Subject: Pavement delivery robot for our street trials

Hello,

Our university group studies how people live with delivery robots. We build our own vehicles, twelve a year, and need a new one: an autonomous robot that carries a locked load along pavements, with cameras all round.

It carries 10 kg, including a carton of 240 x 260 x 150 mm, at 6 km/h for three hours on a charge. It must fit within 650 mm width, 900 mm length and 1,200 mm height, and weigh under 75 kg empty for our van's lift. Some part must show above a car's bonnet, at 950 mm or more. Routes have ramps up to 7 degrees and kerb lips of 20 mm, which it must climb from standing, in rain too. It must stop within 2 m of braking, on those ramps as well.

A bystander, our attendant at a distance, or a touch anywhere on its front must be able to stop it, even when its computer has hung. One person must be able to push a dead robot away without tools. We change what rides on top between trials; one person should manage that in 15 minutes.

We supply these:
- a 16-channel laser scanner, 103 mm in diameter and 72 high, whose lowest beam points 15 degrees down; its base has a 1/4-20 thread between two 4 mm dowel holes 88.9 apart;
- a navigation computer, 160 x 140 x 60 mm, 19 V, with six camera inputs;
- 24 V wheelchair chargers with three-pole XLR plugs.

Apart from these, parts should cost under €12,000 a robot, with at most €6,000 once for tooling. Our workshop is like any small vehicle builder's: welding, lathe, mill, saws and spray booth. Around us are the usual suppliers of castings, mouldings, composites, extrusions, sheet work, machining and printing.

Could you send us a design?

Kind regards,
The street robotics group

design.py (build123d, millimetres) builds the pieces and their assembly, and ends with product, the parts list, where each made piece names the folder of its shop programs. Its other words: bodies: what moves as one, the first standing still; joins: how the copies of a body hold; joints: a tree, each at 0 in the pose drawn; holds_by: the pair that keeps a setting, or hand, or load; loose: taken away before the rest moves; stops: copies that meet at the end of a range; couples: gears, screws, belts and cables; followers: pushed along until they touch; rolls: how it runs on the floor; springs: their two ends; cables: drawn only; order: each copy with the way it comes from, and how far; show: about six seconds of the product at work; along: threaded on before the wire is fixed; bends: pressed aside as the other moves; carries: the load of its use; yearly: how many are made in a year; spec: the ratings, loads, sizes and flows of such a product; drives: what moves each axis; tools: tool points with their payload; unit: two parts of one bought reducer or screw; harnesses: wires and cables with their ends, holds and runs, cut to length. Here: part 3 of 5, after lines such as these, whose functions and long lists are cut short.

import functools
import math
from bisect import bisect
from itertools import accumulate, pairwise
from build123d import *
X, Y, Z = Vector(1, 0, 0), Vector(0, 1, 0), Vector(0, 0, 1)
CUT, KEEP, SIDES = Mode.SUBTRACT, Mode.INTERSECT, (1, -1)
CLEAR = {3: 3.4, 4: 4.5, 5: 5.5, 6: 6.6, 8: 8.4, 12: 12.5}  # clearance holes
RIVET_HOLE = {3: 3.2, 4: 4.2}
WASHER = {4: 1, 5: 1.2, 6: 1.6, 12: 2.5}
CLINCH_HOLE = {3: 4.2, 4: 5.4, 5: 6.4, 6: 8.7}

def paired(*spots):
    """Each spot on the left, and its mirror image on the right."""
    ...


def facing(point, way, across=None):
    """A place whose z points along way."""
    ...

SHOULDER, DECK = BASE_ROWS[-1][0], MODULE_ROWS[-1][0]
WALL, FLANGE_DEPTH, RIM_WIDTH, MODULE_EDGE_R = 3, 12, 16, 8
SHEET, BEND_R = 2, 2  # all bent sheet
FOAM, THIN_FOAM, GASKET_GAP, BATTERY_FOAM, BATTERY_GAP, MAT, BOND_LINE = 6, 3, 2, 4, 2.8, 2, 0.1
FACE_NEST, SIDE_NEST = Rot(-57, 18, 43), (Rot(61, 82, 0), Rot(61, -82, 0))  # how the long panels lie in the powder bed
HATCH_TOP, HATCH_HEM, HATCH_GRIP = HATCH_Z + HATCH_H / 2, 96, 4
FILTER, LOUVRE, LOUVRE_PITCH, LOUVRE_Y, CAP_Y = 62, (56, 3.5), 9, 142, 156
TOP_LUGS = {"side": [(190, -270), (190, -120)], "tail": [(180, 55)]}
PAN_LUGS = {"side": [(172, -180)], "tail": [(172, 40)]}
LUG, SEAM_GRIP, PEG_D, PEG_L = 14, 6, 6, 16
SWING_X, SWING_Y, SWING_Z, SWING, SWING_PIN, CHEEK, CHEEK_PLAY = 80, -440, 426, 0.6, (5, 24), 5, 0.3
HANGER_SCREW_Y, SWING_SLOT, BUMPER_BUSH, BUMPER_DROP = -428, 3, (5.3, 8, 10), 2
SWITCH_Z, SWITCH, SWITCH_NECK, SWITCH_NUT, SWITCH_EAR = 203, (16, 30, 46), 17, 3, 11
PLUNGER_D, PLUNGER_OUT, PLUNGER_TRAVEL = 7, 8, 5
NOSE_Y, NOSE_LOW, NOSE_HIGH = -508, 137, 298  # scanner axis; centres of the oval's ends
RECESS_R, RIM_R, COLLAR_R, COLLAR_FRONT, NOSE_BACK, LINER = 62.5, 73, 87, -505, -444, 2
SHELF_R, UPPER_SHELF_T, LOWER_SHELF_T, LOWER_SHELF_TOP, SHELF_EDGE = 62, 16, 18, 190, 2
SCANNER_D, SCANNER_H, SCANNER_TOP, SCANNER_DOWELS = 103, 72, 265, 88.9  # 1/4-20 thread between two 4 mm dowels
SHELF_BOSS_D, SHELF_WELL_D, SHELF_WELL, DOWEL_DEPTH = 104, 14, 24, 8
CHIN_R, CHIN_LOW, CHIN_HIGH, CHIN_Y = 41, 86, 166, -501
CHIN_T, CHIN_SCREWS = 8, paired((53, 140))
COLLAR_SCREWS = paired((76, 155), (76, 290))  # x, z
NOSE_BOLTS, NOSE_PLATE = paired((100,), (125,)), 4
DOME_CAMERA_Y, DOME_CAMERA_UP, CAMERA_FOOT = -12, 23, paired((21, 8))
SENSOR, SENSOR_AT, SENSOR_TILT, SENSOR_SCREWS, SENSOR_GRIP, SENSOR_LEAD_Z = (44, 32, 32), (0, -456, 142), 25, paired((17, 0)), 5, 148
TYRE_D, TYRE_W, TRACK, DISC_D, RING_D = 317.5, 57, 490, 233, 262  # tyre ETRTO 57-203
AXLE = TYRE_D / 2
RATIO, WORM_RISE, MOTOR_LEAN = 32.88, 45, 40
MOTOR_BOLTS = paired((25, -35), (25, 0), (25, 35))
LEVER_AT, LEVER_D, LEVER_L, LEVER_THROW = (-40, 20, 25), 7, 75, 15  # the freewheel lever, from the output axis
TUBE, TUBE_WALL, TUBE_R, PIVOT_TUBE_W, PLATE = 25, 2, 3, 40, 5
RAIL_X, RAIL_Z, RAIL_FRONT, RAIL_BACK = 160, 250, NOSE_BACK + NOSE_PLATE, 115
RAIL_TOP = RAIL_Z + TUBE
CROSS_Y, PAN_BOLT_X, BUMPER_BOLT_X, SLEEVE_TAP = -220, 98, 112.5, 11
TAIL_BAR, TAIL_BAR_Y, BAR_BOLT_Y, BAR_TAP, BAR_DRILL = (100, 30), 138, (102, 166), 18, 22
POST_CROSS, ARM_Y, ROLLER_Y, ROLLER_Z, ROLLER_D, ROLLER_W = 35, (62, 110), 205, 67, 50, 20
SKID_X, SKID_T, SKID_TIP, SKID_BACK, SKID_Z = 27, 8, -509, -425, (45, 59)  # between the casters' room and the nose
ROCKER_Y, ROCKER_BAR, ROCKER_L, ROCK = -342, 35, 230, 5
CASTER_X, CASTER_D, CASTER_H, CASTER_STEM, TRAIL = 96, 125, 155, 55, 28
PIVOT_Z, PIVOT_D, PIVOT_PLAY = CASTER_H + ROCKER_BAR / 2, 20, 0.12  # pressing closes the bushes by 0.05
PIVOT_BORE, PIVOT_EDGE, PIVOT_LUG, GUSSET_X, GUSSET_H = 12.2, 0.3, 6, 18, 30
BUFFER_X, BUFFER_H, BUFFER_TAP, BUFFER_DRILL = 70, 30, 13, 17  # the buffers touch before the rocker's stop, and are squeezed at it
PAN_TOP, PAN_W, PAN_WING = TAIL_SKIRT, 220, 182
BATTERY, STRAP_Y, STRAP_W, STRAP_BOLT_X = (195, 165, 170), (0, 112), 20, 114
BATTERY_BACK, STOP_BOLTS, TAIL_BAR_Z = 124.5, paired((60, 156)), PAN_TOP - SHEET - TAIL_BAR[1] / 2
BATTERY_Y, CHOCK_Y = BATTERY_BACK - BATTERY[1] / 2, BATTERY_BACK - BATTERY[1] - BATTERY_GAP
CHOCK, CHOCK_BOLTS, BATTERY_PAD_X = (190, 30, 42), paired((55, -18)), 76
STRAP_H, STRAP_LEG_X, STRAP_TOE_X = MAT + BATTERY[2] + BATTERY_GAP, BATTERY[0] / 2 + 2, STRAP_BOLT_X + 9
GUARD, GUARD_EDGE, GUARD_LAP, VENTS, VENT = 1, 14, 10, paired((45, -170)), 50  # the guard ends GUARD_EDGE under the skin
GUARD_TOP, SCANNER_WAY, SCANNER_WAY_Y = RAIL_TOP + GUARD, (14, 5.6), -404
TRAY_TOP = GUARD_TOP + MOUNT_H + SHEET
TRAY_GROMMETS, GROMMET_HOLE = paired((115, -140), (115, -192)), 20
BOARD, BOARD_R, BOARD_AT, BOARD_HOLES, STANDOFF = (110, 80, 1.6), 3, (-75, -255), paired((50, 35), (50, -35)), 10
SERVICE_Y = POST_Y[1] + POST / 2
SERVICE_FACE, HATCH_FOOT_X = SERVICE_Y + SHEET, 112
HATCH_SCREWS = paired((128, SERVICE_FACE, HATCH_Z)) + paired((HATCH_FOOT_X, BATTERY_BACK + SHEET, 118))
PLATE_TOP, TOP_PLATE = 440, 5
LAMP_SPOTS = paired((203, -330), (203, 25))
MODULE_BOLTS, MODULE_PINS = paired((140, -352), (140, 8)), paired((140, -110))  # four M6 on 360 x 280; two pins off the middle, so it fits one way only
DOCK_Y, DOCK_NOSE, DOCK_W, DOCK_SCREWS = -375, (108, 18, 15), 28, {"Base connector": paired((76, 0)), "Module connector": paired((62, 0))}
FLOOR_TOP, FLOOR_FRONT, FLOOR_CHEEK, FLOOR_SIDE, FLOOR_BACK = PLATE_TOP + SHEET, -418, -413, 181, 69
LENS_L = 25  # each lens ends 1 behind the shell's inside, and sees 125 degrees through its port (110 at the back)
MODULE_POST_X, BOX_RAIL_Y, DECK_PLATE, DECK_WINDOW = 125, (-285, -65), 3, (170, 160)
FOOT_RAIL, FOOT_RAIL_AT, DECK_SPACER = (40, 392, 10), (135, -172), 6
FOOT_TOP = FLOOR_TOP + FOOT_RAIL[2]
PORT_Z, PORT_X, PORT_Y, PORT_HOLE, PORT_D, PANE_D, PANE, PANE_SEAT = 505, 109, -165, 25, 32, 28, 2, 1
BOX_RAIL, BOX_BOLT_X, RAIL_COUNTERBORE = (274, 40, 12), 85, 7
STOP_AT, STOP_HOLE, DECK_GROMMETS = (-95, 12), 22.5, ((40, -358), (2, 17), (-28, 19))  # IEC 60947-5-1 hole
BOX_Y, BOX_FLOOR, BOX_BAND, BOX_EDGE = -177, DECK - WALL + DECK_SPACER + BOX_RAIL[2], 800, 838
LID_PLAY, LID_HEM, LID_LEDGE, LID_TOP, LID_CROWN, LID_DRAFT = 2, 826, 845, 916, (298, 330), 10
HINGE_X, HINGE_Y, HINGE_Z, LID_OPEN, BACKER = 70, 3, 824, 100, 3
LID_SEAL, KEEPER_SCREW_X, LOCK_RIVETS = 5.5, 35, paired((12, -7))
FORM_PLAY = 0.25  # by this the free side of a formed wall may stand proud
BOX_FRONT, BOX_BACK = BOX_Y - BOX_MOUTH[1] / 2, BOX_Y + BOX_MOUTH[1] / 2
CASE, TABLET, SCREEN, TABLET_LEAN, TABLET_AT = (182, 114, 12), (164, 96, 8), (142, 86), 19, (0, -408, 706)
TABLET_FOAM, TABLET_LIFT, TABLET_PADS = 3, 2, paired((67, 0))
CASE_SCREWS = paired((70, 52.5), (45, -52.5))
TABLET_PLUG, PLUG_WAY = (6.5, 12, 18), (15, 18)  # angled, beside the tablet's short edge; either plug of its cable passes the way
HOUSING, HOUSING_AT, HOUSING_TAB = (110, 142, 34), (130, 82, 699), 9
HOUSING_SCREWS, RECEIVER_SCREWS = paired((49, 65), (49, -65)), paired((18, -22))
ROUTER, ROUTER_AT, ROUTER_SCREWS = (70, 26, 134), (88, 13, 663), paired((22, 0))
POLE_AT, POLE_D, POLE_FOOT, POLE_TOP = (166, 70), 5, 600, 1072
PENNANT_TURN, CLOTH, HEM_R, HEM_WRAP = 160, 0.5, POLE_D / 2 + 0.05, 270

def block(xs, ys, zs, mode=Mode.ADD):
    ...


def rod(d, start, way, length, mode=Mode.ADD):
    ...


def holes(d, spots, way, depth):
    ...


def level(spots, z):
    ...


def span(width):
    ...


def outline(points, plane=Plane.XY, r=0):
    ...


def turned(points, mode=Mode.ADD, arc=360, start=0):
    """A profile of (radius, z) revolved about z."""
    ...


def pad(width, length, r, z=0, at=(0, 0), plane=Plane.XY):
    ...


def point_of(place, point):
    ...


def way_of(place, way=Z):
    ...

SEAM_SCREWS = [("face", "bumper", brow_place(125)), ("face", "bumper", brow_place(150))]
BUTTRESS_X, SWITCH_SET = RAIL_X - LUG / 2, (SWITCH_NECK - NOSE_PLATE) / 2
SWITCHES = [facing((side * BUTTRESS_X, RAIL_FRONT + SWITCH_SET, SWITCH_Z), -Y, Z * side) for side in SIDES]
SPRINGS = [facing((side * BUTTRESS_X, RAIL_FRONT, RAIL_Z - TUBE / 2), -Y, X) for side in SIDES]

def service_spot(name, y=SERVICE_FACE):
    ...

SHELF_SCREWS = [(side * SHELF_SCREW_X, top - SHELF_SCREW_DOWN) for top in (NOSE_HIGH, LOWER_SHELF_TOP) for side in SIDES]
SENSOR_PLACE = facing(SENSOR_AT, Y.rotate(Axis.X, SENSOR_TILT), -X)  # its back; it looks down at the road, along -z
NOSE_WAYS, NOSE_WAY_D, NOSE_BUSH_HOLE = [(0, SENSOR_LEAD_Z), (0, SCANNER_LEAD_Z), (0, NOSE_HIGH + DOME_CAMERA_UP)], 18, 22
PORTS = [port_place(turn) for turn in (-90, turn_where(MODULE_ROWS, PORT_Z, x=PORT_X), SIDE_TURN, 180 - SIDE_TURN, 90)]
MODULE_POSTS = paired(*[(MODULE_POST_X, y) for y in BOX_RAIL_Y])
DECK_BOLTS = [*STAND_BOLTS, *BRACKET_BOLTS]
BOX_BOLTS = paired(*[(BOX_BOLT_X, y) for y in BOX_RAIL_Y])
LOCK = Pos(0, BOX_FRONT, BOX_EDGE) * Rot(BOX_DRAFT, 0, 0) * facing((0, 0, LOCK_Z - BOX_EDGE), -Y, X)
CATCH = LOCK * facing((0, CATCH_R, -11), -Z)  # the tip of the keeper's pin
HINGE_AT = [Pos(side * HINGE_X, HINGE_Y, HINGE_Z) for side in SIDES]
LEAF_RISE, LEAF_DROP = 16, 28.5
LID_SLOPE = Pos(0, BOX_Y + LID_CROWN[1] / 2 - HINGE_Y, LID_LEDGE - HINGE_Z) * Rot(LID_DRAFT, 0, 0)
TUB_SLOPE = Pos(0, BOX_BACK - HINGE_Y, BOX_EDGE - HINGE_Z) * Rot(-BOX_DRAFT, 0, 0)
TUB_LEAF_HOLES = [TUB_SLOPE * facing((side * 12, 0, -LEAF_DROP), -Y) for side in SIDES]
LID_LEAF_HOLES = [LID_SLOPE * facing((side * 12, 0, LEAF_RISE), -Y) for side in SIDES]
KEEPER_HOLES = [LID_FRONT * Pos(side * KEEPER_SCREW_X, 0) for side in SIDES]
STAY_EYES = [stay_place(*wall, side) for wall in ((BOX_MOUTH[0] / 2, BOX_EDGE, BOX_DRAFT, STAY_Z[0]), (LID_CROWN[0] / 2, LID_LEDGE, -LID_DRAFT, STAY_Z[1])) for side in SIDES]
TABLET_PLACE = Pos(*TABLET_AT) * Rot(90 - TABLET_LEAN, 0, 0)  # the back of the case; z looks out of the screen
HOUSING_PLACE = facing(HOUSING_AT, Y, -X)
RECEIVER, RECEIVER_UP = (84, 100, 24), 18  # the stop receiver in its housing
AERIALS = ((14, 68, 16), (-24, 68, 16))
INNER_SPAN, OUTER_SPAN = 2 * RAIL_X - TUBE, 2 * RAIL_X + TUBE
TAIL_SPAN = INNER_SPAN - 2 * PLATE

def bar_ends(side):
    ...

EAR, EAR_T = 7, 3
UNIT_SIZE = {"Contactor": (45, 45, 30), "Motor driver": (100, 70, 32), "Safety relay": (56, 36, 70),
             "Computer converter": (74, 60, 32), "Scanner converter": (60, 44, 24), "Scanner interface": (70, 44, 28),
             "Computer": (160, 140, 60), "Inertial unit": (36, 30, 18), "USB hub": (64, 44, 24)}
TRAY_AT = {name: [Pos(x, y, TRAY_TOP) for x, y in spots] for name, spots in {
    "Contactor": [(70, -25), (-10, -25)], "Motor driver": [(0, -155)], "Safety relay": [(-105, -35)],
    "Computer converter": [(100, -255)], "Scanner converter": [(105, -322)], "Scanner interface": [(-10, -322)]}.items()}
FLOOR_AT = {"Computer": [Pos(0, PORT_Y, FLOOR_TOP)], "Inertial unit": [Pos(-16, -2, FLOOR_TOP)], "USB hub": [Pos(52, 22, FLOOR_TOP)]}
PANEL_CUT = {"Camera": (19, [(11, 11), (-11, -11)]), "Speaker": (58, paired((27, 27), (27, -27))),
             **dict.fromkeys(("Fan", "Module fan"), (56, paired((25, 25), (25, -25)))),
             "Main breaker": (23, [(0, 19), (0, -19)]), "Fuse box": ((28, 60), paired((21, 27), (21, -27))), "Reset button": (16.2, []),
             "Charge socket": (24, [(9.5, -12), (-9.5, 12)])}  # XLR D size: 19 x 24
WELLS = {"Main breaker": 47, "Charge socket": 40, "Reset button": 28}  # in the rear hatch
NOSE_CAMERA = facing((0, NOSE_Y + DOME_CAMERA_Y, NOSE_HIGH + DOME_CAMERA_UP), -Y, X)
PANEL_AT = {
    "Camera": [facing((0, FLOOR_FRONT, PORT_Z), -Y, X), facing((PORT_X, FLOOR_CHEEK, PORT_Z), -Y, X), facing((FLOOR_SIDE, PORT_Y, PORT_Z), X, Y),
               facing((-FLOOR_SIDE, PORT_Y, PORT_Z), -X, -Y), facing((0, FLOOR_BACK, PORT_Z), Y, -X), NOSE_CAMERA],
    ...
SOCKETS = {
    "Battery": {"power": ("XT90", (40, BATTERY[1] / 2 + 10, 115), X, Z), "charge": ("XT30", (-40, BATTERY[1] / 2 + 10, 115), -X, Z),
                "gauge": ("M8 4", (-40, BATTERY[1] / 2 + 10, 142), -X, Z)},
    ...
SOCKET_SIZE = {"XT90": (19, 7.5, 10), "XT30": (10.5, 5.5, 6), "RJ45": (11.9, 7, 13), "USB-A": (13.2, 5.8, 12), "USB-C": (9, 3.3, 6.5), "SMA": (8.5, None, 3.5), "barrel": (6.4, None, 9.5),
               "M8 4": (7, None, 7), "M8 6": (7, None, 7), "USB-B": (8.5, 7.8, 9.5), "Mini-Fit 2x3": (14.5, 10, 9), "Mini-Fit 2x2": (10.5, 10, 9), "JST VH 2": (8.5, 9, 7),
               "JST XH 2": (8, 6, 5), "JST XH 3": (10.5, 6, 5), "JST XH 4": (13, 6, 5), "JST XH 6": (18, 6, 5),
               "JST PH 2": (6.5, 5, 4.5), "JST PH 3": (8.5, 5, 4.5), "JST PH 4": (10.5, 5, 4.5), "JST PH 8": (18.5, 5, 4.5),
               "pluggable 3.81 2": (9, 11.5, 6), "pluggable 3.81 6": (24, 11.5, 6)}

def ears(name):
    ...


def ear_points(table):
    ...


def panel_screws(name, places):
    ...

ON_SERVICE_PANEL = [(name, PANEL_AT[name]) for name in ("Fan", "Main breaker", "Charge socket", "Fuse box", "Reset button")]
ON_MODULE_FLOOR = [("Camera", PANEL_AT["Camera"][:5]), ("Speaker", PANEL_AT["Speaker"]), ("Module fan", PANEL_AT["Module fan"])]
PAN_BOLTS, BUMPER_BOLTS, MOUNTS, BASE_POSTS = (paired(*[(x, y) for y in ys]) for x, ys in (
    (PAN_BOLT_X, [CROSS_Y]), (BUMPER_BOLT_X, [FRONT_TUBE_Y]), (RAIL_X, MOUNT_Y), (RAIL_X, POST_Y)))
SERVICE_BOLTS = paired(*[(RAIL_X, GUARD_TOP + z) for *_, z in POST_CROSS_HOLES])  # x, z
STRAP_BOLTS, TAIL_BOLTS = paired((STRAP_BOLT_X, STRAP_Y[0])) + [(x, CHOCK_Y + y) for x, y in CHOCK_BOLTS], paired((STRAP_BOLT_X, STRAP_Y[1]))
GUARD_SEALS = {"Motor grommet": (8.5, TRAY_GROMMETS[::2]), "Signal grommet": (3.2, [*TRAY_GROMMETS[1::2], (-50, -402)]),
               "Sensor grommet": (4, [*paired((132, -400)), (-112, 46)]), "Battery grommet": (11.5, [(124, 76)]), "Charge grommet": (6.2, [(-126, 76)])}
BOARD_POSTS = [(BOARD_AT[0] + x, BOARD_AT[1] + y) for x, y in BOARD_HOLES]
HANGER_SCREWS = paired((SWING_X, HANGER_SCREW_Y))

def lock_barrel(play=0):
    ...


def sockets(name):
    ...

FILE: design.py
def make_unit(name, fins=0):
    """A cased unit with two ears"""
    width, length, height = UNIT_SIZE[name]
    with BuildPart() as part:
        extrude(pad(width, length, 3), height)
        for ear in ears(name):
            extrude(pad(2 * EAR + 4, 2 * EAR + 4, 1.5, at=ear), EAR_T)
        holes(CLEAR[4], level(ears(name), 0), Z, EAR_T)
        if fins:
            with Locations((0, 0, height)), GridLocations(width / (fins + 1), 1, fins, 1):
                Box(4, length, 8, mode=CUT)
        sockets(name)
    return part.part


def make_battery():
    with BuildPart() as part:
        extrude(pad(*BATTERY[:2], 6), BATTERY[2])
        back = BATTERY[1] / 2
        block(span(80), (back, back + 18), (98, 154))  # terminal box
        extrude(pad(110, 36, 8, 60, (0, back)), 14)  # handle
        extrude(pad(90, 12, 3, 60, (0, back + 6)), 14, mode=CUT)
        sockets("Battery")
    return part.part


def panel_unit(name, width, height, depth):
    extrude(pad(width, height, 3), -depth)
    holes(3, level(PANEL_CUT[name][1], 0), -Z, 8)
    sockets(name)


def make_camera():
    with BuildPart() as part:
        panel_unit("Camera", 30, 30, 20)
        turned([(0, 0), (9, 0), (9, LENS_L - 3), (7, LENS_L - 2), (4, LENS_L - 0.5), (0, LENS_L)])
    return part.part


def make_speaker():
    with BuildPart() as part:
        panel_unit("Speaker", 66, 66, 10)
        rod(34, (0, 0, -10), -Z, 18)
        turned([(0, 0), (28, 0), (10, -8), (0, -6)], CUT)
    return part.part


def make_fan():
    with BuildPart() as part:
        panel_unit("Fan", 60, 60, 20)
        turned([(13, 0), (28, 0), (28, -20), (13, -20)], CUT)
        with Locations((0, 0, -10)), PolarLocations(20, 7):
            Box(18, 14, 1.2, rotation=(50, 0, 0))
        with Locations((0, 0, -0.75), (0, 0, -19.25)), GridLocations(8, 1, 6, 1):
            Box(1.5, 58, 1.5)  # finger guards
    return part.part


def make_main_breaker():
    with BuildPart() as part:
        panel_unit("Main breaker", 36, 50, 40)
        rod(22, (0, 0, 0), Z, 10)
        extrude(pad(6, 20, 2, 10), 12)
    return part.part


def make_charge_socket():
    """Three-pole XLR, as wheelchair chargers have it: plus, minus and drive inhibit."""
    with BuildPart() as part:
        panel_unit("Charge socket", 26, 31, 24)
        rod(23.6, (0, 0, 0), Z, 6)
        turned([(8, 6), (9.8, 6), (9.8, -10), (8, -10)], CUT)
        holes(2.4, [(4, 0, 6), (-4, 0, 6), (0, -4, 6)], -Z, 12)
    return part.part


def make_charge_cap():
    r = WELLS["Charge socket"] / 2
    with BuildPart() as part:
        turned([(0, 0), (r - 2, 0), (r - 2, -8), (r - 0.5, -8), (r + 0.2, -6), (r + 0.2, 0), (r + 3, 0), (r + 3, 2), (0, 2)])
        extrude(pad(14, 16, 4, at=(0, -r - 4)), 2)  # pull tab
    return part.part


def make_fuse_box():
    """Its six blade fuses look through the service panel."""
    with BuildPart() as part:
        panel_unit("Fuse box", 56, 70, 32)
        extrude(pad(27, 59, 3), 5)
        with Locations((0, 0, 8)), GridLocations(1, 9, 1, 6):
            Box(19, 5, 6)
    return part.part


def make_reset_button():
    with BuildPart() as part:
        turned([(0, -26), (7, -26), (7, -12), (8, -12), (8, SHEET), (10, SHEET), (9, SHEET + 3), (6, SHEET + 3), (6, SHEET + 6), (0, SHEET + 6)])
    return part.part


def make_base_connector():
    """Hangs under the top plate; its nose, with the shrouded live contacts, stands up into the module's half."""
    with BuildPart() as part:
        extrude(pad(*DOCK_NOSE[:2], 3), DOCK_NOSE[2])
        chamfer(part.edges().group_by(Axis.Z)[-1], 2)
        extrude(pad(164, DOCK_W, 3), -20)
        holes(4, level(DOCK_SCREWS["Base connector"], 0), -Z, 10)
        sockets("Base connector")
    return part.part


def make_module_connector():
    with BuildPart() as part:
        extrude(pad(136, DOCK_W, 3), 26)
        extrude(pad(DOCK_NOSE[0] + 1, DOCK_NOSE[1] + 1, 3), DOCK_NOSE[2] - TOP_PLATE - SHEET + 0.5, mode=CUT)
        holes(4, level(DOCK_SCREWS["Module connector"], 0), Z, 10)
    return part.part


def make_scanner_body():
    """Hangs by its base, which is z = 0."""
    r = SCANNER_D / 2
    with BuildPart() as part:
        turned([(0, 0), (r, 0), (r, -24), (5, -24), (5, -58), (r, -58), (r, 3 - SCANNER_H), (r - 3, -SCANNER_H), (0, -SCANNER_H)])
        rod(11, SOCKETS["Scanner body"]["lead"][1], -Y, 8)
        holes(6.35, [(0, 0, 0)], -Z, 9)
        holes(4.1, paired((SCANNER_DOWELS / 2, 0, 0)), -Z, 5.5)
    return part.part


def make_scanner_rotor():
    with BuildPart() as part:
        turned([(5.04, -24.2), (44, -24.2), (44, -57.8), (5.04, -57.8)])
        holes(24, paired((15, -45, -41)), Y, 16)
    return part.part


def make_ground_sensor():
    with BuildPart() as part:
        extrude(pad(*SENSOR[:2], 4), -SENSOR[2])
        holes(14, paired((10, 0, -SENSOR[2])), Z, 2)
        holes(3, level(SENSOR_SCREWS, 0), -Z, 8)
        sockets("Ground sensor")
    return part.part


def make_lamp():
    with BuildPart() as part:
        extrude(pad(18, 30, 2), 11)
        for y in (-8, 8):
            rod(7, (9, y, 5.5), X, 2)
    return part.part


def make_stop_button():
    with BuildPart() as part:
        turned([(0, -18), (11, -18), (11, 0), (15, 0), (15, 10), (10, 12), (10, 18), (20, 18), (20, 25), (14, 30), (0, 32)])
    return part.part


def make_stop_contacts():
    with BuildPart() as part:
        rod(30, (0, 0, 0), -Z, 14)
        extrude(pad(32, 26, 2, -14), -28)
        holes(22, [(0, 0, 0)], -Z, 15)
    return part.part


def make_bumper_switch():
    """Two nuts on its neck set it to the bumper. Its contacts are forced open after 1 of the plunger's 5 mm."""
    with BuildPart() as part:
        extrude(pad(*SWITCH[:2], 2), -SWITCH[2])
        rod(12, (0, 0, 0), Z, SWITCH_NECK)
        holes(PLUNGER_D + 0.1, [(0, 0, 0)], Z, SWITCH_NECK)
    return part.part


def make_switch_plunger():
    with BuildPart() as part:
        rod(PLUNGER_D, (0, 0, PLUNGER_TRAVEL), Z, SWITCH_NECK + PLUNGER_OUT - PLUNGER_TRAVEL)
        fillet(part.edges().sort_by(Axis.Z)[-1], 3)
    return part.part


def make_stop_receiver():
    with BuildPart() as part:
        extrude(pad(*RECEIVER[:2], 3, WALL, (0, RECEIVER_UP)), RECEIVER[2])
        holes(4, level(RECEIVER_SCREWS, WALL), Z, 10)
        holes(6, AERIALS, -Y, 8)
        sockets("Stop receiver")
    return part.part


def make_aerial(height, whip=0):
    with BuildPart() as part:
        rod(10, (0, 0, 0), Z, height)
        fillet(part.edges().sort_by(Axis.Z)[-1], 3)
        rod(6, (0, 0, 0), -Z, 6)
        if whip:
            rod(7, (0, 0, height - 7), Z.rotate(Axis.Y, 42), whip)
    return part.part


def make_router():
    with BuildPart() as part:
        extrude(pad(*ROUTER[:2], 7), ROUTER[2])
        fillet(part.edges().group_by(Axis.Z)[-1], 5)
        holes(4, level(ROUTER_SCREWS, 0), Z, 9)
        sockets("Router")
    return part.part


def make_tablet():
    with BuildPart() as part:
        extrude(pad(*TABLET[:2], 6), TABLET[2])
        sockets("Tablet")
    return part.part


def make_tablet_plug():
    """Angled USB-C plug, about the socket's mouth; its cable leaves along -z."""
    out, width, length = TABLET_PLUG
    with BuildPart() as part:
        block((0, out), span(width), (3 - length, 3))
        extrude(pad(*SOCKET_SIZE["USB-C"][:2], 1.2, plane=Plane.YZ), -6)
    return part.part


def make_base_board():
    with BuildPart() as part:
        extrude(pad(*BOARD[:2], BOARD_R), BOARD[2])
        holes(3.2, level(BOARD_HOLES, 0), Z, BOARD[2])
    return part.part


def make_grommet(bore, hole=GROMMET_HOLE, grip=WALL + DECK_PLATE, slit=False):
    r = hole / 2
    with BuildPart() as part:
        turned([(bore / 2, 1.5), (r + 1, 1.5), (r + 2, 0), (r, 0), (r, -grip), (r + 1, -grip), (r - 0.5, -grip - 2), (bore / 2, -grip - 2)])
        if slit:
            block((0, hole), span(0.1), span(4 * grip), CUT)
    return part.part


def make_guard_grommet(name):
    return make_grommet(GUARD_SEALS[name][0], grip=GUARD, slit=True)


def make_tie_mount():
    """The bundle lies along x on its bridge."""
    with BuildPart() as part:
        extrude(pad(19, 19, 2), 1.5)
        block(span(9), span(6), (1.5, 5))
        block(span(5), span(6), (1.5, 3.5), CUT)
    return part.part


# ---------------------------------------------------------------- bought: hinges, lock, fasteners

def make_tub_leaf():
    """The hinge's fixed leaf, with the pin and the stop"""
    wall = BOX_BACK - HINGE_Y - 1.5
    stop = [tuple(point_of(Rot(-LID_OPEN, 0, 0), (0, 2, up)))[1:] for up in (5, 11)]
    with BuildPart() as part:
        with Locations(TUB_SLOPE * Pos(0, 2.05, -LEAF_DROP)):
            Box(40, 3.9, 17)
        for x in (6.2, -20):
            extrude(outline([(wall + 2, -9), (wall + 4, -9), (2, -3), (-2, 2), (wall + 2, -6)], Plane.YZ.offset(x)), 13.8, dir=X)
            rod(8, (x, 0, 0), X, 13.8)
        rod(4, (-20, 0, 0), X, 40)
        extrude(outline([*stop, (10, -8), (wall + 3, -11), (wall + 3, -6), (2, -5)], Plane.YZ), 6.5, both=True)
        holes(RIVET_HOLE[4], [hole.position for hole in TUB_LEAF_HOLES], way_of(TUB_SLOPE, Y), 4)
    return part.part


def make_lid_leaf():
    with BuildPart() as part:
        with Locations(LID_SLOPE * Pos(0, 2.05, LEAF_RISE)):
            Box(40, 3.9, 18)
        extrude(outline([(-2, 0), (2, 0), (2, 23), (-14.5, 36), (-14.5, 30), (-2, 20)], Plane.YZ), 6, both=True)
        rod(8, (-6, 0, 0), X, 12)
        rod(4.06, (-6, 0, 0), X, 12, CUT)
        holes(RIVET_HOLE[4], [hole.position for hole in LID_LEAF_HOLES], way_of(LID_SLOPE, Y), 4)
    return part.part


def make_lock_body():
    with BuildPart() as part:
        extrude(pad(32, 24, 5), 6)
        fillet(part.edges().group_by(Axis.Z)[-1], 2)
        extrude(lock_barrel(), -14)
        holes(11.1, [(0, 0, 6)], -Z, 20)
        holes(RIVET_HOLE[3], level(LOCK_RIVETS, 0), Z, 6)
    return part.part


def make_lock_plug():
    with BuildPart() as part:
        turned([(0, 7.5), (8, 7.5), (8, 6.1), (5.5, 6.1), (5.5, -14.1), (7, -14.1), (7, -16), (0, -16)])
        extrude(pad(7, 7, 0.5, -16), -1.9)
        holes(4, [(0, 0, -18)], Z, 10)
        block(span(2), span(9), (2, 8), CUT)
    return part.part

# Head diameter and height, and the key's size
HEADS = {"ISO4762": {3: (5.5, 3, 2.5), 4: (7, 4, 3), 5: (8.5, 5, 4), 6: (10, 6, 5), 6.35: (9.5, 6.35, 4.76), 8: (13, 8, 6), 12: (18, 12, 10)},
         "ISO7380": {3: (5.7, 1.65, 2), 4: (7.6, 2.2, 2.5), 5: (9.5, 2.75, 3), 6: (10.5, 3.3, 4)}, "TAPPING": {2.9: (5.5, 2.4, 2)}}


def hexagon(flats, z):
    with BuildSketch(Plane.XY.offset(z)) as sketch:
        RegularPolygon(flats / 2, 6, major_radius=False)
    return sketch.sketch


@functools.cache
def make_screw(standard, d, length):
    head, height, key = HEADS[standard][d]
    r, crown = head / 2, {"ISO4762": (0.9, 0.9), "ISO7380": (0.2, 0.55), "TAPPING": (0.6, 0.65)}[standard]
    tip = (0.3, 0.8 * d) if standard == "TAPPING" else (0.4 * d, 0.1 * d)
    with BuildPart() as part:
        turned([(0, -length), (tip[0], -length), (d / 2, tip[1] - length), (d / 2, 0), (r, 0), (r, crown[0] * height), (crown[1] * r, height), (0, height)])
        extrude(hexagon(key, height), -0.55 * height, mode=CUT)
    return part.part


def make_hex_screw(d, length, flats, height):
    with BuildPart() as part:
        extrude(hexagon(flats, 0), height)
        rod(d, (0, 0, 0), -Z, length)
    return part.part


def make_nut(d, flats, height, collar=0):
    with BuildPart() as part:
        extrude(hexagon(flats, 0), height)
        if collar:
            rod(0.92 * flats, (0, 0, 0), Z, collar)
        holes(d, [(0, 0, 0)], Z, height + collar)
    return part.part


def make_clinch_nut(d, outside, height):
    with BuildPart() as part:
        turned([(d / 2, -0.9), (CLINCH_HOLE[d] / 2, -0.9), (CLINCH_HOLE[d] / 2, 0), (outside / 2, 0), (outside / 2, height), (d / 2, height)])
    return part.part


def make_insert(d, length):
    with BuildPart() as part:
        rod(d + 1, (0, 0, 0), -Z, length)
        holes(d, [(0, 0, 0)], -Z, length)
    return part.part


def make_rivet(d, grip):
    r, head, high = d / 2, 0.875 * d, 0.6 * d
    dome = [(head, 0), (0.85 * head, 0.55 * high), (0.5 * head, 0.88 * high), (0, high)]
    with BuildPart() as part:
        turned([(r, 0), *dome, *[(x, -grip - z) for x, z in reversed(dome)], (r, -grip)])
    return part.part


def make_dowel(d, length):
    with BuildPart() as part:
        rod(d, (0, 0, 0), Z, length)
        chamfer(part.edges().filter_by(GeomType.CIRCLE), d / 10)
    return part.part


def make_set_screw():
    with BuildPart() as part:
        rod(4, (0, 0, 0), -Z, 8)
        chamfer(part.edges().sort_by(Axis.Z)[0], 0.45)
        extrude(hexagon(2, 0), -2, mode=CUT)
    return part.part


# ---------------------------------------------------------------- places of the copies

def upright(spots, z):
    return [Pos(x, y, z) for x, y in spots]


def hanging(spots, z):
    return [facing((x, y, z), -Z, X) for x, y in spots]


def rearward(spots, y):
    return [facing((x, y, z), Y, -X) for x, z in spots]


def other_side(place):
    (x, y, z), (u, v, w) = place.position, way_of(place)
    return facing((-x, y, z), (-u, v, w))


HERE = [Location()]
UNDER_PLATE, UNDER_DECK, UNDER_PAN = PLATE_TOP - TOP_PLATE, DECK - WALL - DECK_PLATE, PAN_TOP - SHEET
SHAFTS = [facing((side * RAIL_X, 0, AXLE), X * side, Z) for side in SIDES]
WHEELS = [facing((side * TRACK / 2, 0, AXLE), X * side, Z) for side in SIDES]
MOTORS = [Pos(side * RAIL_X, 0, AXLE + WORM_RISE) * Rot(0, -side * MOTOR_LEAN, 0) for side in SIDES]
CASTERS = upright(paired((CASTER_X, ROCKER_Y)), CASTER_H)
ROLLERS = [facing((side * INNER_SPAN / 2, ROLLER_Y, ROLLER_Z), X * side, Z) for side in SIDES]
SCANNER, SHELF, DOCK = Pos(0, NOSE_Y, SCANNER_TOP), Pos(0, NOSE_Y, NOSE_HIGH), Pos(0, DOCK_Y)
LUG_FACE = PIVOT_TUBE_W / 2 + PIVOT_LUG
LEVERS = [facing((side * (RAIL_X + LEVER_AT[0]), LEVER_AT[1], AXLE + LEVER_AT[2]), X * side, Z * -side) for side in SIDES]
LEAF_HOLES = [hinge * hole for leaf in (TUB_LEAF_HOLES, LID_LEAF_HOLES) for hinge in HINGE_AT for hole in leaf]
PANEL_COPIES = [{"face": "Face panel-1", "bumper": f"Bumper {hand}-1", "side": f"Side panel {hand}-1", "tail": f"Tail panel {hand}-1"} for hand in ("left", "right")]
# Heat-set inserts: the copy that each sits in, and its place
SEAM_INSERTS = [(copies[nut], other_side(place) if right else place) for right, copies in enumerate(PANEL_COPIES) for _, nut, place in SEAM_SCREWS]
LUG_INSERTS = [(copies[name], facing((side * x, y, z), way)) for side, copies in zip(SIDES, PANEL_COPIES)
               for lugs, z, way in ((TOP_LUGS, UNDER_PLATE, Z), (PAN_LUGS, PAN_TOP, -Z)) for name, spots in lugs.items() for x, y in spots]
LUG_INSERTS += [(f"Front hanger-{n}", place) for n, place in enumerate(upright(HANGER_SCREWS, UNDER_PLATE), 1)]
# Cable tie mounts: the copy that each sticks on, and its place
TIE_MOUNTS = {
    **{name: ("Electronics tray-1", facing((x, y, TRAY_TOP), Z, along)) for name, x, y, along in (
        ("branch 0", 115, 19, X), ("branch 1", 170, -35, Y), ("branch 2", 170, -170, Y), ("branch 3", 65, -212, X), ("branch 4", 175, -282, Y),
        ("relay 1", -174, -215, Y), ("relay 2", -174, -115, Y), ("relay 3", -174, 0, Y), ("service", -55, 19, X),
        ("driver 1", 30, 15, Y), ("driver 2", 30, -70, Y), ("brake 1", 66, -94, X), ("brake 2", -52, -80, X), ("sensor 1", -93, -338, Y),
        ("coils", -80, -162, Y), ("gauge 1", -154, -165, Y), ("gauge 2", -154, -80, Y), ("left bumper 1", -72, -338, Y), ("right bumper 1", -114, -338, Y))},
    "left bumper 2": ("Splash guard-1", facing((25, -368, GUARD_TOP), Z, X)),
    **{f"{hand} lamp {k}": ("Top plate-1", facing((side * x, y, UNDER_PLATE), -Z, along)) for side, hand in zip(SIDES, ("left", "right"))
       for k, (x, y, along) in enumerate(((118, -232, X), (168, -290, Y), (162, -185, Y), (162, -40, Y)), 1)},
    "sensor 2": ("Front tube-1", facing((-50, RAIL_FRONT + TUBE, RAIL_Z - TUBE / 2), Y, Z)),
    **{f"base stop {k}": ("Top plate-1", facing((-120, y, UNDER_PLATE), -Z, Y)) for k, y in enumerate((-90, -180, -290), 1)},
    **{f"module stop {k}": ("Module floor-1", facing((-101, y, FLOOR_TOP), Z, Y)) for k, y in enumerate((-245, -110), 1)},
    **{f"hub {k}": ("Module floor-1", facing((103, y, FLOOR_TOP), Z, Y)) for k, y in enumerate((-245, -110), 1)},
    **{name: ("Deck plate-1", facing((x, y, UNDER_DECK), -Z, Y))
       for name, x, y in (("tablet 1", 97, -260), ("tablet 2", 97, -130), ("router", 20, -60), ("hood stop", -75, -70))},
    "speaker": ("Module floor-1", facing((-98, -325, FLOOR_TOP), Z, Y))}

AT = {
    "Frame rail": [Pos(side * RAIL_X, 0, RAIL_Z + TUBE / 2) for side in SIDES],
    "Cross tube": [Pos(0, CROSS_Y, RAIL_Z + TUBE / 2)],
    "Bar bolt": [facing(Vector(end) + X * side * PLATE, X * side) for side in SIDES for end in bar_ends(side)],
    "Anti-tip arm": [facing((x, 0, 0), X, Y) for x in (TAIL_SPAN / 2, -INNER_SPAN / 2)],
    "Skid": [facing((side * SKID_X - SKID_T / 2, 0, 0), X, Y) for side in SIDES],
    "Roller axle": ROLLERS, "Anti-tip roller": ROLLERS, "Roller nut": [place * facing((0, 0, -PLATE), -Z) for place in ROLLERS],
    "Front tube": [Pos(0, RAIL_FRONT + TUBE / 2, RAIL_Z - TUBE / 2)],
    "Pivot tube": [Pos(0, ROCKER_Y, RAIL_Z - TUBE / 2)],
    "Pivot end plate": [facing((side * OUTER_SPAN / 2, ROCKER_Y, RAIL_Z - TUBE / 2), X * side, Y * side) for side in SIDES],
    "Pivot lug": [facing((0, ROCKER_Y + side * PIVOT_TUBE_W / 2, PIVOT_Z), Y * side, X * -side) for side in SIDES],
    "Pivot gusset": [facing((side * GUSSET_X, ROCKER_Y, RAIL_Z - TUBE), X * side, Y * side) for side in SIDES],
    "Motor plate": upright(paired((RAIL_X, 0)), RAIL_Z - PLATE),
    "Small sleeve": upright(MOUNTS, RAIL_Z),
    "Tapped sleeve": upright(PAN_BOLTS, RAIL_Z) + upright(BUMPER_BOLTS, RAIL_Z - TUBE),
    "Large sleeve": upright(BASE_POSTS, RAIL_Z) + rearward([(x, RAIL_Z - TUBE / 2) for x, in NOSE_BOLTS], RAIL_FRONT),
    "Rocker beam": [Pos(0, ROCKER_Y, PIVOT_Z)],
    "Pivot bush": [facing((0, ROCKER_Y + side * ROCKER_BAR / 2, PIVOT_Z), Y * side) for side in SIDES],
    "Pivot sleeve": rearward([(0, PIVOT_Z)], ROCKER_Y - PIVOT_TUBE_W / 2), "Pivot bolt": [facing((0, ROCKER_Y - LUG_FACE, PIVOT_Z), -Y)],
    "Pivot washer": rearward([(0, PIVOT_Z)], ROCKER_Y + LUG_FACE),
    "Pivot nut": rearward([(0, PIVOT_Z)], ROCKER_Y + LUG_FACE + WASHER[12]),
    "Buffer": upright(paired((BUFFER_X, ROCKER_Y)), CASTER_H + ROCKER_BAR),
    "Caster stem": CASTERS, "Caster fork": CASTERS,
    "Caster wheel": [facing((side * CASTER_X, ROCKER_Y + TRAIL, CASTER_D / 2), X) for side in SIDES],
    "Caster nut": [place * Pos(0, 0, ROCKER_BAR) for place in CASTERS],
    "Gearbox left": [Pos(RAIL_X, 0, AXLE)], "Gearbox right": [Pos(-RAIL_X, 0, AXLE)], "Freewheel lever": LEVERS, "Freewheel handle": LEVERS,
    "Motor": MOTORS, "Brake": MOTORS, "Encoder": MOTORS, "Armature": MOTORS, "Output shaft": SHAFTS, "Wheel key": SHAFTS,
    "Output bearing": [place * Pos(0, 0, z) for place in SHAFTS for z in (-30, 36)],
    "Armature bearing": [place * facing((0, y, 0), Y) for place in MOTORS for y in (32, -163)],
    "Motor screw": [Pos(side * RAIL_X + x, y, RAIL_Z) for side in SIDES for x, y in MOTOR_BOLTS],
    "Wheel rim": WHEELS, "Tyre": WHEELS, "Wheel disc": WHEELS, "Wheel ring": WHEELS,
    "Wheel washer": [place * Pos(0, 0, 16) for place in WHEELS],
    "Wheel screw": [place * Pos(0, 0, 18) for place in WHEELS],
    "Base post": upright(BASE_POSTS, GUARD_TOP), "Post bolt": hanging(BASE_POSTS, RAIL_Z), "Plate screw": upright(BASE_POSTS, PLATE_TOP),
    "Rubber mount": upright(MOUNTS, GUARD_TOP), "Mount bolt": hanging(MOUNTS, RAIL_Z), "Tray screw": upright(MOUNTS, TRAY_TOP),
    "Pan washer": hanging(PAN_BOLTS, RAIL_Z - SHEET), "Pan bolt": hanging(PAN_BOLTS, RAIL_Z - SHEET - WASHER[5]),
    "Panel washer": rearward(SERVICE_BOLTS, SERVICE_FACE), "Panel bolt": rearward(SERVICE_BOLTS, SERVICE_FACE + WASHER[5]),
    "Splash guard": [Pos(0, 0, RAIL_TOP)], "Guard seal": [Pos(0, 0, GUARD_TOP)], **{name: upright(spots, GUARD_TOP) for name, (_, spots) in GUARD_SEALS.items()},
    "Bumper bush": hanging(BUMPER_BOLTS, RAIL_Z - TUBE), "Bumper washer": hanging(BUMPER_BOLTS, RAIL_Z - TUBE - BUMPER_BUSH[2]),
    "Bumper bolt": hanging(BUMPER_BOLTS, RAIL_Z - TUBE - BUMPER_BUSH[2] - WASHER[5]), "Bumper spring": SPRINGS,
    "Front hanger": upright(paired((SWING_X, SWING_Y)), SWING_Z),
    "Hanger pin": [facing((side * (SWING_X + SWING_PIN[1] / 2), SWING_Y, SWING_Z), X * -side) for side in SIDES],
    "Bumper switch": SWITCHES, "Switch plunger": SWITCHES, "Switch nut": [place * Pos(0, 0, z) for z in (SWITCH_SET - SWITCH_NUT, SWITCH_SET + NOSE_PLATE) for place in SWITCHES],
    "Battery mat": [Pos(0, BATTERY_Y, PAN_TOP)], "Battery": [Pos(0, BATTERY_Y, PAN_TOP + MAT)],
    "Battery strap": [Pos(0, y, PAN_TOP) for y in STRAP_Y],
    "Battery pad": upright(paired(*[(BATTERY_PAD_X, y) for y in STRAP_Y]), PAN_TOP + STRAP_H - BATTERY_FOAM)
                   + rearward(paired((BATTERY_PAD_X, PAN_TOP + CHOCK[2] - 14)), CHOCK_Y),
    "Battery chock": [Pos(0, CHOCK_Y, PAN_TOP)],
    "Stop screw": upright(STOP_BOLTS, PAN_TOP),
    "Strap nut": upright(STRAP_BOLTS + TAIL_BOLTS, PAN_TOP + SHEET), "Strap screw": hanging(STRAP_BOLTS, UNDER_PAN),
    "Tail bolt": hanging(TAIL_BOLTS, UNDER_PAN - TAIL_BAR[1]),
    **TRAY_AT, **FLOOR_AT, **PANEL_AT,
    "Tray nut": [facing(point - Z * SHEET, -Z) for point in ear_points(TRAY_AT)],
    "Tray unit screw": [Pos(point + Z * EAR_T) for point in ear_points(TRAY_AT)],
    "Floor nut": [facing(point - Z * SHEET, -Z) for point in ear_points(FLOOR_AT)],
    "Floor unit screw": [Pos(point + Z * EAR_T) for point in ear_points(FLOOR_AT)],
    "Tray grommet": upright(TRAY_GROMMETS, TRAY_TOP),
    "Tie mount": [place for _, place in TIE_MOUNTS.values()],
    "Standoff": upright(BOARD_POSTS, TRAY_TOP - SHEET),
    "Base board": upright([BOARD_AT], TRAY_TOP - SHEET + STANDOFF),
    "Board screw": upright(BOARD_POSTS, TRAY_TOP - SHEET + STANDOFF + BOARD[2]),
    "Service screw": [screw for unit in ON_SERVICE_PANEL for screw in panel_screws(*unit)],
    "Reset nut": [facing(service_spot("Reset button", SERVICE_Y), -Y)],
    "Hatch nut": [facing((x, y - SHEET, z), -Y) for x, y, z in HATCH_SCREWS],
    "Hatch screw": [facing((x, y + HATCH_GRIP, z), Y) for x, y, z in HATCH_SCREWS],
    "Fan filter": [facing(service_spot("Fan", SERVICE_FACE + THIN_FOAM), Y, -X), *upright(VENTS, GUARD_TOP)],
    "Charge cap": [facing(service_spot("Charge socket", CAP_Y), Y, -X)],
    "Top plate": [Pos(0, 0, PLATE_TOP)], "Module nut": hanging(MODULE_BOLTS, UNDER_PLATE),
    "Locating pin": upright(MODULE_PINS, PLATE_TOP), "Pin nut": hanging(MODULE_PINS, UNDER_PLATE),
    "Base connector": [DOCK * Pos(0, 0, UNDER_PLATE)], "Base connector screw": [DOCK * place for place in upright(DOCK_SCREWS["Base connector"], PLATE_TOP)],
    "Module connector": [DOCK * Pos(0, 0, FLOOR_TOP)], "Module connector screw": [DOCK * place for place in hanging(DOCK_SCREWS["Module connector"], PLATE_TOP)],
    "Lamp": [Pos(x, y, PLATE_TOP) * Rot(0, 0, 180 * (x < 0)) for x, y in LAMP_SPOTS],
    "Upper shelf": [SHELF], "Dome": [SHELF * Pos(0, 0, BOND_LINE)], "Camera bracket": [SHELF], "Lower shelf": [Pos(0, NOSE_Y, LOWER_SHELF_TOP)],
    "Scanner body": [SCANNER], "Scanner rotor": [SCANNER], "Scanner window": [SCANNER * Pos(0, 0, -58)],
    "Scanner dowel": [SCANNER * Pos(side * SCANNER_DOWELS / 2, 0, DOWEL_DEPTH - 12.5) for side in SIDES],
    "Scanner screw": [SHELF * Pos(0, 0, -SHELF_WELL)],
    "Camera foot screw": [SHELF * place for place in upright(CAMERA_FOOT, SHEET)], "Nose camera screw": panel_screws("Camera", [NOSE_CAMERA]),
    "Ground sensor": [SENSOR_PLACE], "Sensor screw": [SENSOR_PLACE * place for place in upright(SENSOR_SCREWS, SENSOR_GRIP)],
    "Sensor baffle": [Pos(-THIN_FOAM / 2, 0, 0)], "Chin screw": [facing((x, CHIN_Y, z), -Y) for x, z in CHIN_SCREWS],
    "Shelf screw": rearward(SHELF_SCREWS, RAIL_FRONT), "Shelf insert": rearward(SHELF_SCREWS[2:], NOSE_BACK - LINER),
    "Dome gasket": [facing((0, NOSE_BACK - LINER, NOSE_HIGH), -Y, X)], "Coax grommet": [facing((0, NOSE_BACK - LINER, NOSE_WAYS[-1][1]), -Y, X)],
    "Collar insert": rearward(COLLAR_SCREWS, NOSE_BACK), "Collar screw": rearward(COLLAR_SCREWS, RAIL_FRONT),
    "Nose washer": [facing((x, NOSE_BACK, RAIL_Z - TUBE / 2), -Y) for x, in NOSE_BOLTS],
    "Nose bolt": [facing((x, NOSE_BACK - WASHER[6], RAIL_Z - TUBE / 2), -Y) for x, in NOSE_BOLTS],
    "Nose nut": rearward([(x, RAIL_Z - TUBE / 2) for x, in NOSE_BOLTS], RAIL_FRONT + TUBE),
    "Face panel": [FACE_NEST.inverse()], "Side panel left": [SIDE_NEST[0].inverse()], "Side panel right": [SIDE_NEST[1].inverse()],
    "Seam insert": [place for _, place in SEAM_INSERTS], "Seam screw": [place * Pos(0, 0, SEAM_GRIP) for _, place in SEAM_INSERTS],
    "Lug insert": [place for _, place in LUG_INSERTS],
    "Shell screw": [place * Pos(0, 0, TOP_PLATE if way_of(place).Z > 0 else SHEET) for _, place in LUG_INSERTS],
    "Shoulder gasket": [Pos(0, 0, SHOULDER)],
    "Foot rail": [Pos(*FOOT_RAIL_AT, FLOOR_TOP), facing((-FOOT_RAIL_AT[0], FOOT_RAIL_AT[1], FOOT_TOP), -Z, -X)],
    "Module post": upright(MODULE_POSTS, FOOT_TOP), "Module post screw": hanging(MODULE_POSTS, PLATE_TOP),
    "Module bolt": upright(MODULE_BOLTS, FOOT_TOP), "Bolt guide": upright(MODULE_BOLTS, FOOT_TOP),
    "Speaker seal": [place * Pos(0, 0, SHEET) for place in PANEL_AT["Speaker"]],
    "Module unit screw": [screw for unit in ON_MODULE_FLOOR for screw in panel_screws(*unit)],
    "Port bezel": PORTS, "Port window": [place * Pos(0, 0, PANE_SEAT) for place in PORTS],
    "Deck plate": [Pos(0, 0, DECK - WALL)], "Deck nut": hanging(DECK_BOLTS, UNDER_DECK), "Deck screw": upright(DECK_BOLTS, DECK + 4),
    "Thin cable seal": upright(DECK_GROMMETS[:2], DECK), "Thick cable seal": upright(DECK_GROMMETS[2:], DECK), "Deck plug": upright(MODULE_BOLTS, DECK),
    "Stop button": upright([STOP_AT], DECK), "Stop contacts": upright([STOP_AT], UNDER_DECK),
    "Deck spacer": upright(MODULE_POSTS, DECK - WALL),
    "Box rail": [Pos(0, y, BOX_FLOOR - BOX_RAIL[2]) for y in BOX_RAIL_Y], "Rail screw": upright(MODULE_POSTS, BOX_FLOOR - RAIL_COUNTERBORE),
    "Box washer": upright(BOX_BOLTS, BOX_FLOOR + WALL), "Box screw": upright(BOX_BOLTS, BOX_FLOOR + WALL + 1.6),
    "Lid seal": [Pos(0, 0, LID_LEDGE - WALL - LID_SEAL)], "Tub leaf": HINGE_AT, "Lid leaf": HINGE_AT,
    "Hinge backer": [facing((a.position + b.position) / 2 + way_of(a) * WALL, way_of(a), X) for a, b in zip(LEAF_HOLES[::2], LEAF_HOLES[1::2])],
    "Hinge rivet": [hole * facing((0, 0, -4), -Z) for hole in LEAF_HOLES],
    "Keeper seal": [hole * facing((0, 0, -FORM_PLAY), -Z) for hole in KEEPER_HOLES],
    "Keeper screw": [hole * facing((0, 0, -FORM_PLAY - WASHER[4]), -Z) for hole in KEEPER_HOLES],
    "Keeper washer": [hole * Pos(0, 0, 2 * WALL) for hole in KEEPER_HOLES], "Keeper nut": [hole * Pos(0, 0, 2 * WALL + WASHER[4]) for hole in KEEPER_HOLES],
    "Keeper pin": [CATCH],
    "Lock rivet": [LOCK * place for place in upright(LOCK_RIVETS, 6)],
    "Lock body": [LOCK], "Lock plug": [LOCK], "Lock nut": [LOCK * facing((0, 0, -WALL - SHEET), -Z, X)],
    "Lock backer": [LOCK * Pos(0, 0, -WALL - SHEET)], "Stay eye": STAY_EYES,
    "Lock cam": [LOCK * Pos(0, 0, -18)], "Cam screw": [LOCK * facing((0, 0, -18), -Z)],
    "Tablet": [TABLET_PLACE * Pos(0, 0, TABLET_LIFT)], "Tablet pad": [TABLET_PLACE * place for place in upright(TABLET_PADS, 0)],
    "Tablet plug": [TABLET_PLACE * Pos(0, 0, TABLET_LIFT) * Pos(*SOCKETS["Tablet"]["usb"][1])],
    "Tablet case": [TABLET_PLACE], "Case screw": [TABLET_PLACE * place for place in hanging(CASE_SCREWS, -WALL)],
    "Router": [Pos(*ROUTER_AT)], "Router screw": [Pos(*ROUTER_AT) * place for place in hanging(ROUTER_SCREWS, -4)],
    "Radio housing": [HOUSING_PLACE], "Stop receiver": [HOUSING_PLACE], "Radio cover": [HOUSING_PLACE * Pos(0, 0, HOUSING[2])],
    "Receiver screw": [HOUSING_PLACE * place for place in hanging(RECEIVER_SCREWS, -HOUSING_TAB)],
    "Cover screw": [HOUSING_PLACE * place for place in upright(HOUSING_SCREWS, HOUSING[2] + WALL)],
    "Whip aerial": [Pos(point_of(HOUSING_PLACE, AERIALS[0]))], "Stub aerial": [Pos(point_of(HOUSING_PLACE, AERIALS[1]))],
    "Flag pole": [Pos(*POLE_AT, POLE_FOOT)], "Pole cap": [Pos(*POLE_AT, POLE_TOP)], "Pennant": [Pos(*POLE_AT) * Rot(0, 0, PENNANT_TURN)],
    "Pole insert": [facing((POLE_AT[0] + 10, POLE_AT[1], (DECK + ROUTER_AT[2]) / 2), X)],
    "Pole screw": [facing((POLE_AT[0] + POLE_D / 2 + 8, POLE_AT[1], (DECK + ROUTER_AT[2]) / 2), X)]}


def placed(name, piece):
    return [place * piece for place in AT.get(name, HERE)]


def copies(name, *numbers):
    return [f"{name}-{n}" for n in numbers or range(1, len(AT.get(name, HERE)) + 1)]


def place_of(copy):
    name, _, number = copy.rpartition("-")
    return AT.get(name, HERE)[int(number) - 1]


# ---------------------------------------------------------------- wiring
# Rails
#   24 V, 30 A    battery (29.2 V on charge) > main breaker (thermal: it bears 50 A for seconds) > fuse box
#   24 V, 30 A    fuse box bus > contactor 1 > contactor 2 > motor driver (16 A without end, 2 x 25 A for seconds)
#   24 V, 7.5 A   charge socket > the battery's own fused charge port, so it charges with the main breaker off
#   24 V, 1 A     fuse box > service fan
#   24 V, 3 A     fuse box > base board (5 V for controller and ground sensor; 0.75 A for lamps, safety relay and stop receiver)
#   24 V, 3 A     fuse box > the safety relay's contacts > contactor coils, brake coils and the driver's precharge
#   19 V, 5 A     fuse box (5 A) > computer converter > computer (2.7 A; cameras over coax, inertial unit, speaker, 12 V fan) and USB hub (0.7 A)
#   5 V, 2.4 A    each port of the hub > router (1.2 A) and tablet (1 A)
#   12 V, 3 A     fuse box (3 A) > scanner converter > scanner interface > scanner
# Drives and sensors
#   Motors: the driver's outputs. Brakes: plus from the safety relay, minus switched by the driver. Harnesses "Left motor" and "Right motor"
#   Encoders: the driver's inputs, "Left encoder" and "Right encoder". Driver: the board's J4. Board: the computer's serial port, J5
#   Scanner: its interface, then Ethernet to the computer. Ground sensor: J7. Lamps: J2 and J3. The battery's charge counter: J10
# Stopping and starting
#   In both channels of the safety relay lie in series: the board's watchdog relay (J11), the switches of both bumpers (J12, J13),
#   the stop button and the radio stop, "Stop loop". Each breaks both brake coils, opens the driver's enable ("Enable") and drops
#   both contactors, whatever the rolling motors feed back. The watchdog relay falls 0.1 s after the controller's pulses end:
#   when it hangs, when computer or driver fall silent, when the wheels stall or run away, or when the nose is jolted.
#   The relay starts only by the reset button ("Reset"), and only while the mirror contacts of both contactors are shut ("Coils").
#   Its contact then feeds the precharge (J9 > switch > 75 ohms > J4). The board shuts contactor 2 once the driver's bus is at 85 %,
#   and gives up after 1 s if it isn't. It watches the relay (J6).
#   A charger's plug links pole 3 to minus; a relay on the board then takes the safety relay's supply away ("Interlock").
# All that runs between base and module passes one docking connector, which the locating pins lead in.
# The hood's leads end in plugs, and hang in loops that let it rise 230; its hem clears the posts at 165.

BOARD_PLUGS = {"J1": ["+24V", "GND"], "J2": ["VAUX", "LAMP_LF", "VAUX", "LAMP_LR"], "J3": ["VAUX", "LAMP_RF", "VAUX", "LAMP_RR"],
               "J4": ["GND", "DRIVE_RX", "DRIVE_TX", "PRECHARGE"], "J5": ["GND", "HOST_TX", "HOST_RX"],
               "J6": ["RELAY_24V", "GND", "SAFE", "INHIBIT", None], "J7": ["+5V", "GND", "SDA", "SCL", None, None],
               "J9": ["COIL2", "COIL2_LOW"], "J10": ["GND", "GAUGE_SDA", "GAUGE_SCL"], "J11": ["S11", "BASE1", None, "S21", "BASE2"],
               "J12": ["DOG1", "BUMP1", "DOG2", "BUMP2"], "J13": ["BUMP1", "BASE1", "BUMP2", "BASE2"]}
STOP_NETS = (("RELAY_24V", "red"), ("GND", "black"), ("BASE1", "yellow"), ("S12", "orange"), ("BASE2", "blue"), ("S22", "violet"))
# Free lengths of each harness, run by run
CUT_LENGTHS = {
    "Battery": [160, 65, 93], "Breaker to bus": [115], "Bus to contactor": [140], "Contactor link": [33], "Driver plus": [85],
    "Driver minus": [66, 88, 49], "Branches": [110, 95, 140, 105, 120, 70, 140, 135], "Service": [125, 110, 60],
    "Interlock": [130, 105, 110, 120, 140, 80, 170], "Coils": [27, 140, 60, 170, 80], "Reset": [110], "Enable": [95], "Driver serial": [65],
    "Scanner supply": [42], "Left motor": [41, 30, 71, 100, 135, 80], "Left lamps": [245, 95, 85, 80, 150, 110], "Right motor": [41, 30, 71, 100],
    "Right lamps": [145, 95, 85, 80, 150, 110], "Ground sensor": [80, 100, 40, 145], "Computer supply": [200], "Computer supply, module": [110],
    "Computer serial": [155], "Computer serial, module": [130], "Scanner data": [95], "Scanner data, module": [110], "Camera 1": [145],
    "Camera 2": [145], "Camera 3": [58], "Camera 4": [58], "Camera 5": [125], "Nose camera, module": [120], "Tablet": [125, 135, 135, 430],
    "Router": [110, 95, 410], "Speaker": [105, 110], "Module fan": [55], "Stop loop": [95, 95, 120, 160, 170], "Stop loop, module": [135, 140, 90],
    "Stop loop, hood": [440, 75, 51, 50, 82, 175], "Battery gauge": [165, 90, 170, 145], "Left encoder": [65, 105], "Right encoder": [65, 105],
    "Left bumper": [120, 125, 145, 100], "Right bumper": [125, 90, 100], "Scanner": [130], "Nose camera": [43, 140], "Hub": [49],
    "Hub supply": [130, 140, 110], "Inertial unit": [85]}


def socket(copy, name, **more):
    kind, at, out, row = SOCKETS[copy.rpartition("-")[0]][name]
    place = place_of(copy)
    return {"on": copy, "by": kind, "at": list(point_of(place, at)), "out": list(way_of(place, out)), "row": list(way_of(place, row)), **more}


def board_plug(ref, **more):
    return {"board": "Base board-1", "ref": ref, **more}


def tie(mount, bundle=4):
    copy = f"Tie mount-{list(TIE_MOUNTS).index(mount) + 1}"
    place = place_of(copy)
    return {"tie": copy, "at": list(point_of(place, (0, 0, 5.3 + bundle / 2))), "along": list(way_of(place, X))}


def harness(name, after, ends, runs, holds=None, cover=None, covered=slice(None), **conductors):
    """Each run is its two ends or holds, with the points between them; covered picks the runs that have the cover."""
    lengths = CUT_LENGTHS.get(name, [0] * len(runs))
    laid = [[start, length, *[p if isinstance(p, str) else list(p) for p in rest]] for (start, *rest), length in zip(runs, lengths, strict=True)]
    if cover:
        laid[covered] = [{"via": run, "cover": cover} for run in laid[covered]]
    return {"name": name, "after": after, "ends": ends, "holds": holds or {}, "runs": laid, **conductors}


def pin_to_pin(size, amps, *nets, start="a", end="b", first=1):
    """Wires of (net, colour) from pin first of one end, onward, to pin 1 of the other."""
    return [[net, f"{start}.{first + k}", f"{end}.{k + 1}", f"{size} {colour}", amps] for k, (net, colour) in enumerate(nets)]


def link(name, after, a, b, wires, *points, cover=None):
    return harness(name, after, {"a": a, "b": b}, [["a", *points, "b"]], cover=cover, wires=wires)


def power_lead(name, net, a, b, *points):
    return link(name, BASE_WIRED, a, b, pin_to_pin("6 mm2 silicone", 22, (net, "red")), *points)


def cable(name, after, sort, a, b, *points):
    return harness(name, after, {"a": socket(*a), "b": socket(*b)}, [["a", *points, "b"]], cables=[{**sort, "from": "a", "to": "b"}])


def to_computer(name, sort, a, port, *points):
    return cable(name, MODULE_WIRED, sort, a, ("Computer-1", port), *points)


def docked(name, sort, a, lead, port, *points):
    """A cable's two halves: from a unit of the base to the docking connector, and from there to the computer."""
    return [cable(name, PLATE_WIRED, sort, a, ("Base connector-1", lead), *points), to_computer(f"{name}, module", sort, ("Module connector-1", lead), port)]


def sealed(copy, grip=GUARD, **more):
    place = place_of(copy)
    return {"by": copy, "at": list(point_of(place, (0, 0, -grip / 2))), "along": list(way_of(place)), **more}


def deck_cable(name, amps, plug, seal, above, ties, loop):
    """From a unit on the deck through its seal, along ties under the deck, and in a loop down to the hub."""
    holds = {"seal": sealed(seal, WALL + DECK_PLATE), **{mount: tie(mount) for mount in ties}}
    return harness(name, HOOD_WIRED, {"a": plug, "b": socket("USB hub-1", name.lower(), after=HOOD_ON)},
                   [["a", *above, "seal"], *pairwise(holds), [ties[-1], *loop, "b"]], holds, cables=[{**USB, "from": "a", "to": "b", "amps": amps}])


def cores(ref, amps):
    return [[net, str(pin), str(pin), colour, amps] for pin, (net, colour) in enumerate(zip(BOARD_PLUGS[ref], ("brown", "white", "blue", "black")), 1)]


def pair(net):
    return (net, "red"), ("GND", "black")
